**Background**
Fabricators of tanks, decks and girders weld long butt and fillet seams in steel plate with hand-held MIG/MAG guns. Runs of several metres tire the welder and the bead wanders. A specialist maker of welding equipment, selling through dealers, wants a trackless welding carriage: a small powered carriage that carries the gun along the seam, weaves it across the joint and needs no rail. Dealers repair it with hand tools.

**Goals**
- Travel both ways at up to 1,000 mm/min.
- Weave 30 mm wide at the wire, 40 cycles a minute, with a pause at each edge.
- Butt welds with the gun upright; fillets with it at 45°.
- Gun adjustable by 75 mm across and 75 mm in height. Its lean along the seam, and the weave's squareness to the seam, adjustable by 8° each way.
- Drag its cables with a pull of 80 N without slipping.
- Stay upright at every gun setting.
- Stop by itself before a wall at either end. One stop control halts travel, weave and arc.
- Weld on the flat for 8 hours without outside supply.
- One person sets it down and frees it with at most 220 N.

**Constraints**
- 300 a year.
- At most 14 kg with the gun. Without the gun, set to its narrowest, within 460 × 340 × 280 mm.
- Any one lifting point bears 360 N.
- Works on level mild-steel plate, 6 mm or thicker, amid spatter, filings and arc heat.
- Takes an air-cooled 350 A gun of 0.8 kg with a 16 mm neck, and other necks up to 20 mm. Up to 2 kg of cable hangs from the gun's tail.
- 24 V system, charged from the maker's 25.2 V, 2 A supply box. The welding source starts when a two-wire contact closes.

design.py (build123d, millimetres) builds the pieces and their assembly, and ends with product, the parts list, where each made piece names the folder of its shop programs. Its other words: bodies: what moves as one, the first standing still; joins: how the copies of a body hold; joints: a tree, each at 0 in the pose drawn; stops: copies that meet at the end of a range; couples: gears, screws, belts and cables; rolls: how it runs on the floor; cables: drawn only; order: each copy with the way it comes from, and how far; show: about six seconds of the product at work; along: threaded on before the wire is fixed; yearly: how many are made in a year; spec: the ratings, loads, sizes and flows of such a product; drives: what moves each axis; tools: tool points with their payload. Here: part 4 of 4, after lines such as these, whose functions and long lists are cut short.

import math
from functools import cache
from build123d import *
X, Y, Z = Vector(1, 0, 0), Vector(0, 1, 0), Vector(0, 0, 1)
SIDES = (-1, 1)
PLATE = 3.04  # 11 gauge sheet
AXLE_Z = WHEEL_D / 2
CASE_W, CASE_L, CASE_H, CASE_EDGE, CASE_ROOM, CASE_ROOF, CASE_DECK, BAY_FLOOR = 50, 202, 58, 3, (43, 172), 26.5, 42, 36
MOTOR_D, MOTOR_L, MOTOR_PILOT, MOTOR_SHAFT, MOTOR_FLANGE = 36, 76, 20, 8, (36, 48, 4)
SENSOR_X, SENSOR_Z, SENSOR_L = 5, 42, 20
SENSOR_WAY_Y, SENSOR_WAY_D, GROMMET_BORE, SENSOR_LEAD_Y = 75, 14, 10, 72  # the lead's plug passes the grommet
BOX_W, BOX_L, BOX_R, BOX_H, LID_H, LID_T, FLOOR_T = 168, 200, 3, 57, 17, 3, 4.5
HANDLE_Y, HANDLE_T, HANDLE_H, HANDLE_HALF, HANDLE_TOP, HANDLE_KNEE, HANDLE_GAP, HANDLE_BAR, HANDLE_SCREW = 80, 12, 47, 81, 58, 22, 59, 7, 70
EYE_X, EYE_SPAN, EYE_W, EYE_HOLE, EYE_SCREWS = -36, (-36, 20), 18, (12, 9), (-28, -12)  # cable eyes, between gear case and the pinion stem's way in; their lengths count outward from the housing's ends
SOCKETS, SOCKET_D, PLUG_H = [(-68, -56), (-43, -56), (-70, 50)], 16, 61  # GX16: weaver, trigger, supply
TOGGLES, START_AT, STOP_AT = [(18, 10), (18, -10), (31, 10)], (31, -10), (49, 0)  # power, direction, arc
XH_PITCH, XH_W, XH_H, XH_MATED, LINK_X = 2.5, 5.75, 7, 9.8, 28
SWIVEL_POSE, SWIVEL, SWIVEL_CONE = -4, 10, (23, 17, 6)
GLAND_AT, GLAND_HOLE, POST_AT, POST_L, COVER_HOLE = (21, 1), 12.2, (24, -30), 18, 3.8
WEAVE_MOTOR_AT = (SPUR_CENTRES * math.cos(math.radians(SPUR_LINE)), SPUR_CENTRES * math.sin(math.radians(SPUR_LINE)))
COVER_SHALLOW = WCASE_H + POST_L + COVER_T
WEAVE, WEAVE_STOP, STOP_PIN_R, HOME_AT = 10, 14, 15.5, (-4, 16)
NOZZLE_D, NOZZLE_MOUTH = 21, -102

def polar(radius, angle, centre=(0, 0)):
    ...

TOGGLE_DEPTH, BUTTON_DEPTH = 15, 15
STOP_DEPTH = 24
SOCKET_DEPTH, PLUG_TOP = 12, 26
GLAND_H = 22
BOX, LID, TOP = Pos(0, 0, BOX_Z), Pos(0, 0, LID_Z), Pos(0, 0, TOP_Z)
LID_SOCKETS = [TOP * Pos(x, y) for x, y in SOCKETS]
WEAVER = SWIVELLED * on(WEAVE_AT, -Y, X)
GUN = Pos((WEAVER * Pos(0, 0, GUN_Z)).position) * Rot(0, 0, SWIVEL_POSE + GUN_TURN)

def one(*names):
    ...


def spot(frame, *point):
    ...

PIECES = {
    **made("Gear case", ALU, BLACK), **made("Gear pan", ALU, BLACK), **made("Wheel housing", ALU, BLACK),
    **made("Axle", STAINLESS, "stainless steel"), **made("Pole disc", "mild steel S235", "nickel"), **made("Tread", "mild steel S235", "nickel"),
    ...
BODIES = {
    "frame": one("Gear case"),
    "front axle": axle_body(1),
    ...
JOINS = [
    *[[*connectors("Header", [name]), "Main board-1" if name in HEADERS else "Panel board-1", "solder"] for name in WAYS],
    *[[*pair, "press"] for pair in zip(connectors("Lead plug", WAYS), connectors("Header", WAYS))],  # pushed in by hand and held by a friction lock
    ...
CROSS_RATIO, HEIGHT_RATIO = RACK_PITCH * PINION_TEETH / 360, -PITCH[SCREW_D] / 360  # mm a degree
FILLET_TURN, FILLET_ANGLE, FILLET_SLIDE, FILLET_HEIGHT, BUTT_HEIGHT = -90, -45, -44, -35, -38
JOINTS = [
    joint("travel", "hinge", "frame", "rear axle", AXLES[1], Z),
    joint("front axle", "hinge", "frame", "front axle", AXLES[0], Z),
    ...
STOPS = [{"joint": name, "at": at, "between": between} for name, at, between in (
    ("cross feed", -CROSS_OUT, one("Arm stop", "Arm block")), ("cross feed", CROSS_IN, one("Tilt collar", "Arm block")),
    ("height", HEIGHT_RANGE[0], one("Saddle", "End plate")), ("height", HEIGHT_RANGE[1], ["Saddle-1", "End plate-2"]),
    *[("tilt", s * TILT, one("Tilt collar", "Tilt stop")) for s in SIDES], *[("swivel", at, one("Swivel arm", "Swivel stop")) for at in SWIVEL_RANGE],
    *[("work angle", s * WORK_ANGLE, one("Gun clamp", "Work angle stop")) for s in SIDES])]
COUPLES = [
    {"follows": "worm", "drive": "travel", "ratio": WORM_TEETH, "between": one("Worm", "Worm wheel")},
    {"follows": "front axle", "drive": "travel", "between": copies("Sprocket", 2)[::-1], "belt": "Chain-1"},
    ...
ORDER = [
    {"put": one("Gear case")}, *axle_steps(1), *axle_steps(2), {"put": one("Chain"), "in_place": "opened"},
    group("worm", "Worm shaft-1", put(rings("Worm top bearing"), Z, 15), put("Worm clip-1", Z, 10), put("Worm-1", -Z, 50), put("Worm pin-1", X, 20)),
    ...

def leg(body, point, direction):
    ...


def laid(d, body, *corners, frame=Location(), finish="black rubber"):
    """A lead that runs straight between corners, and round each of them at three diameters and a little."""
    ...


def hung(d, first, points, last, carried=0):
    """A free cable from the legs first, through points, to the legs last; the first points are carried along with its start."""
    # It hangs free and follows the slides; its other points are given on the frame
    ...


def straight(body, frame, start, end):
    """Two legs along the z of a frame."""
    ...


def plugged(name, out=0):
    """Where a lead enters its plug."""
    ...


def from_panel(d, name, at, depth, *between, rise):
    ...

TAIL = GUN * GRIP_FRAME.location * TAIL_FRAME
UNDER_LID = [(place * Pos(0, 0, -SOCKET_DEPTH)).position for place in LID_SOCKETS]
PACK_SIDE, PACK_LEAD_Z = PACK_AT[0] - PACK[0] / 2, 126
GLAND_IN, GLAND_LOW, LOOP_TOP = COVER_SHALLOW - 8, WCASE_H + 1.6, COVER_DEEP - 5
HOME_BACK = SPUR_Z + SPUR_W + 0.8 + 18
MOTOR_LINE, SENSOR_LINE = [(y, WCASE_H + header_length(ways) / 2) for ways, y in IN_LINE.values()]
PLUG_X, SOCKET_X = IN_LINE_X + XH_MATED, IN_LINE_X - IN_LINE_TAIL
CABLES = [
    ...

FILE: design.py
    hung(7, straight("weaver", WEAVER * Pos(*GLAND_AT), GLAND_IN, COVER_SHALLOW + GLAND_H),  # weaver cable
         [(-219, -192, 133), (-166, -215, 61), (-95, -225, 18), (-26, -222, 15), (36, -205, 65), (53, -175, 148), (36, -130, 216), (-9, -85, 260), (-45, -64, 258)],
         straight("frame", LID_SOCKETS[0], PLUG_H, PLUG_TOP - 10), 1),
    hung(8, straight("frame", LID_SOCKETS[2], PLUG_TOP - 10, PLUG_TOP),  # supply cable
         [(-82, 41, 226), (-97, 6, 246), (-106, -60, 236), (-101, -130, 207), (-94, -180, 168), (-82, -215, 118), (-75, -240, 72), (-76, -280, 32), (-92, -350, 9)], [leg("frame", (-114, -440, 4), -Y)]),
    # The lid's three leads lie in loops, so that it lifts far enough to unplug them
    laid(5, "frame", UNDER_LID[0], UNDER_LID[0] - Z * 15.6, (-76, 2, 139), (-28, 2, 134), plugged("weaver", 15.8), plugged("weaver")),
    laid(3, "frame", UNDER_LID[1], UNDER_LID[1] - Z * 9.5, (-54, -14, 146), (-26, -14, 143), plugged("trigger", 25), plugged("trigger")),
    laid(4, "frame", UNDER_LID[2], UNDER_LID[2] - Z * 14, (-72, 12, 146), plugged("supply", 32), plugged("supply"), finish="#b3261e plastic"),
    *[laid(2, "frame", (PACK_SIDE, pin.Y, PACK_LEAD_Z), (pin.X, pin.Y, PACK_LEAD_Z), pin, finish=colour)  # the pack's plus and minus
      for pin, colour in ((plugged("pack") - Y * XH_PITCH / 2, "#b3261e plastic"), (plugged("pack") + Y * XH_PITCH / 2, "black rubber"))],
    laid(5, "frame", (0.1 - MOTOR_D / 2, plugged("travel").Y, plugged("travel", 40).Z), plugged("travel", 40), plugged("travel")),  # travel motor
    *[laid(3, "frame", (SENSOR_X, s * (CASE_L / 2 + 1 - SENSOR_L), AXLE_Z + SENSOR_Z), (SENSOR_X, s * SENSOR_LEAD_Y, AXLE_Z + SENSOR_Z), (SENSOR_X, s * SENSOR_LEAD_Y, plugged(name, 11).Z), plugged(name, 11), plugged(name))
      for s, name in zip(SIDES, ("front end", "rear end"))],
    laid(4, "frame", plugged("dial"), plugged("dial", 14), (20, 49, 128), plugged("link", 14.6), plugged("link"), finish="#55565a plastic"),
    from_panel(3, "power", TOGGLES[0], TOGGLE_DEPTH, (30, 60, 136), rise=22.6), from_panel(2.5, "direction", TOGGLES[1], TOGGLE_DEPTH, (30, 52, 116), (0, 53, 122), rise=9),
    from_panel(2.5, "arc", TOGGLES[2], TOGGLE_DEPTH, (35, 64, 130), rise=16.6), from_panel(2.5, "start", START_AT, BUTTON_DEPTH, (30, 60, 123), rise=10),
    from_panel(3, "stop", STOP_AT, STOP_DEPTH, (25, 70, 142), rise=28.6),
    # The weaver cable's cores lie in loops, so that the cover comes right off before they are unplugged
    laid(3, "weaver", (*GLAND_AT, GLAND_IN), (*GLAND_AT, GLAND_LOW), (0, 4, GLAND_LOW), (0, 4, LOOP_TOP), (0, MOTOR_LINE[0], LOOP_TOP), (0, *MOTOR_LINE), (PLUG_X, *MOTOR_LINE), frame=WEAVER),

    laid(2, "weaver", (GLAND_AT[0], GLAND_AT[1] - 2.5, GLAND_IN), (GLAND_AT[0], GLAND_AT[1] - 2.5, GLAND_LOW), (1, -2, GLAND_LOW), (1, -2, LOOP_TOP), (-5.5, SENSOR_LINE[0], LOOP_TOP),
         (-5.5, *SENSOR_LINE), (PLUG_X, *SENSOR_LINE), frame=WEAVER),
    laid(3, "weaver", (*polar(21, 115, WEAVE_MOTOR_AT), 64), (-40, MOTOR_LINE[0], 64), (-40, *MOTOR_LINE), (SOCKET_X, *MOTOR_LINE), frame=WEAVER),  # weave motor
    laid(2, "weaver", (*HOME_AT, HOME_BACK), (*HOME_AT, 48), (-37, SENSOR_LINE[0], 48), (-37, *SENSOR_LINE), (SOCKET_X, *SENSOR_LINE), frame=WEAVER),  # home sensor
]


def weaving(start, swing, seconds):
    """Four strokes to swing degrees a side, while the wheels turn on from start."""
    return [{"move": {"travel": start - 25 * seconds * k, "weave": swing * (-1) ** k}, "seconds": seconds, "steady": True} for k in range(1, 5)]


SHOW = [{"move": {"cross knob": round(-20 / CROSS_RATIO), "swivel": -SWIVEL_POSE, "tilt": 3, "height knob": round((BUTT_HEIGHT - 3) / HEIGHT_RATIO)}, "seconds": 0.9}, *weaving(0, 8, 0.6),
        {"move": {"weave": 0, "tilt": 0, "height knob": 0, "gun.turn": FILLET_TURN}, "seconds": 0.7}, {"move": {"work angle": FILLET_ANGLE, "gun.slide": FILLET_SLIDE}, "seconds": 0.7},
        {"move": {"height knob": round(FILLET_HEIGHT / HEIGHT_RATIO)}, "seconds": 0.5}, *weaving(-60, 3, 0.3)]
product = {
    "name": "Trackless welding carriage",
    "yearly": 300,
    "pieces": PIECES, "bodies": BODIES, "joins": JOINS, "joints": JOINTS, "stops": STOPS, "couples": COUPLES, "cables": CABLES, "order": ORDER,
    "rolls": {"along": [0, 1, 0], "wheels": [["front axle", "Tread-1"], ["travel", "Tread-3"]], "driven_by": "travel"},
    # 12 W at 5000 rpm is 0.023 N m at 0.7 A: through 27:1 at 80% and the 30:1 worm at 43% it gives 6.4 N m, and 11 at the 1.2 A limit.
    # Through 330:1 at 60% and 3:1 at 96% it gives 7 N m at 0.38 A (2.4 at the head), and 9 at the 0.5 A limit
    "drives": [{"joint": "travel", "by": one("Travel motor", "Travel motor shaft"), "rated": 6.4, "peak": 11, "speed": 37},
               {"joint": "weave", "by": one("Weave motor", "Weave motor shaft"), "rated": 7, "peak": 9, "speed": 30}],
    # The payload is the welding cable on the gun's tail: with the gun it asks 2.7 N m of the weave upright, 1.2 at a fillet, and 6.8 at the worst turn and angle
    "tools": [{"on": "Contact tip-1", "at": spot(GUN, 0, 0, NOZZLE_MOUTH), "payload_kg": 0}, {"on": "Gun handle-1", "at": spot(TAIL, 0, 0, 0), "payload_kg": 2}],
    "show": SHOW,
    # Welding on the flat at 400 mm/min takes 3 W for travel, 5 for the weave and 3 for board and sensors; at both drives' rated loads the pack alone lasts 3.8 hours
    "spec": {"grams": 11200, "volts": 24, "watts": 11, "run_hours": 8,
             "loads": [{"joint": "travel", "newton_metres": 6.4}, {"joint": "weave", "newton_metres": 7},
                       {"on": "Gun handle-1", "newtons": 20, "way": [0, 0, -1], "at": spot(TAIL, 0, 0, 0)},  # the welding cable
                       {"on": "Cable eye-1", "newtons": 80, "way": [0, -1, 0], "at": spot(BOX, EYE_X, -BOX_L / 2 - EYE_HOLE[0] - EYE_HOLE[1] / 2, -PLATE / 2)},  # dragging the cables
                       {"on": "Handle-3", "newtons": 360, "way": [0, 0, 1], "at": spot(TOP, BOX_W / 2 + HANDLE_H - HANDLE_BAR / 2, 0, -(LID_H + HANDLE_T) / 2)},
                       {"on": "Handle-1", "newtons": 360, "way": [0, 0, 1], "at": spot(TOP, 0, -HANDLE_Y, HANDLE_H - HANDLE_BAR)}]},  # pulling it off the plate
}
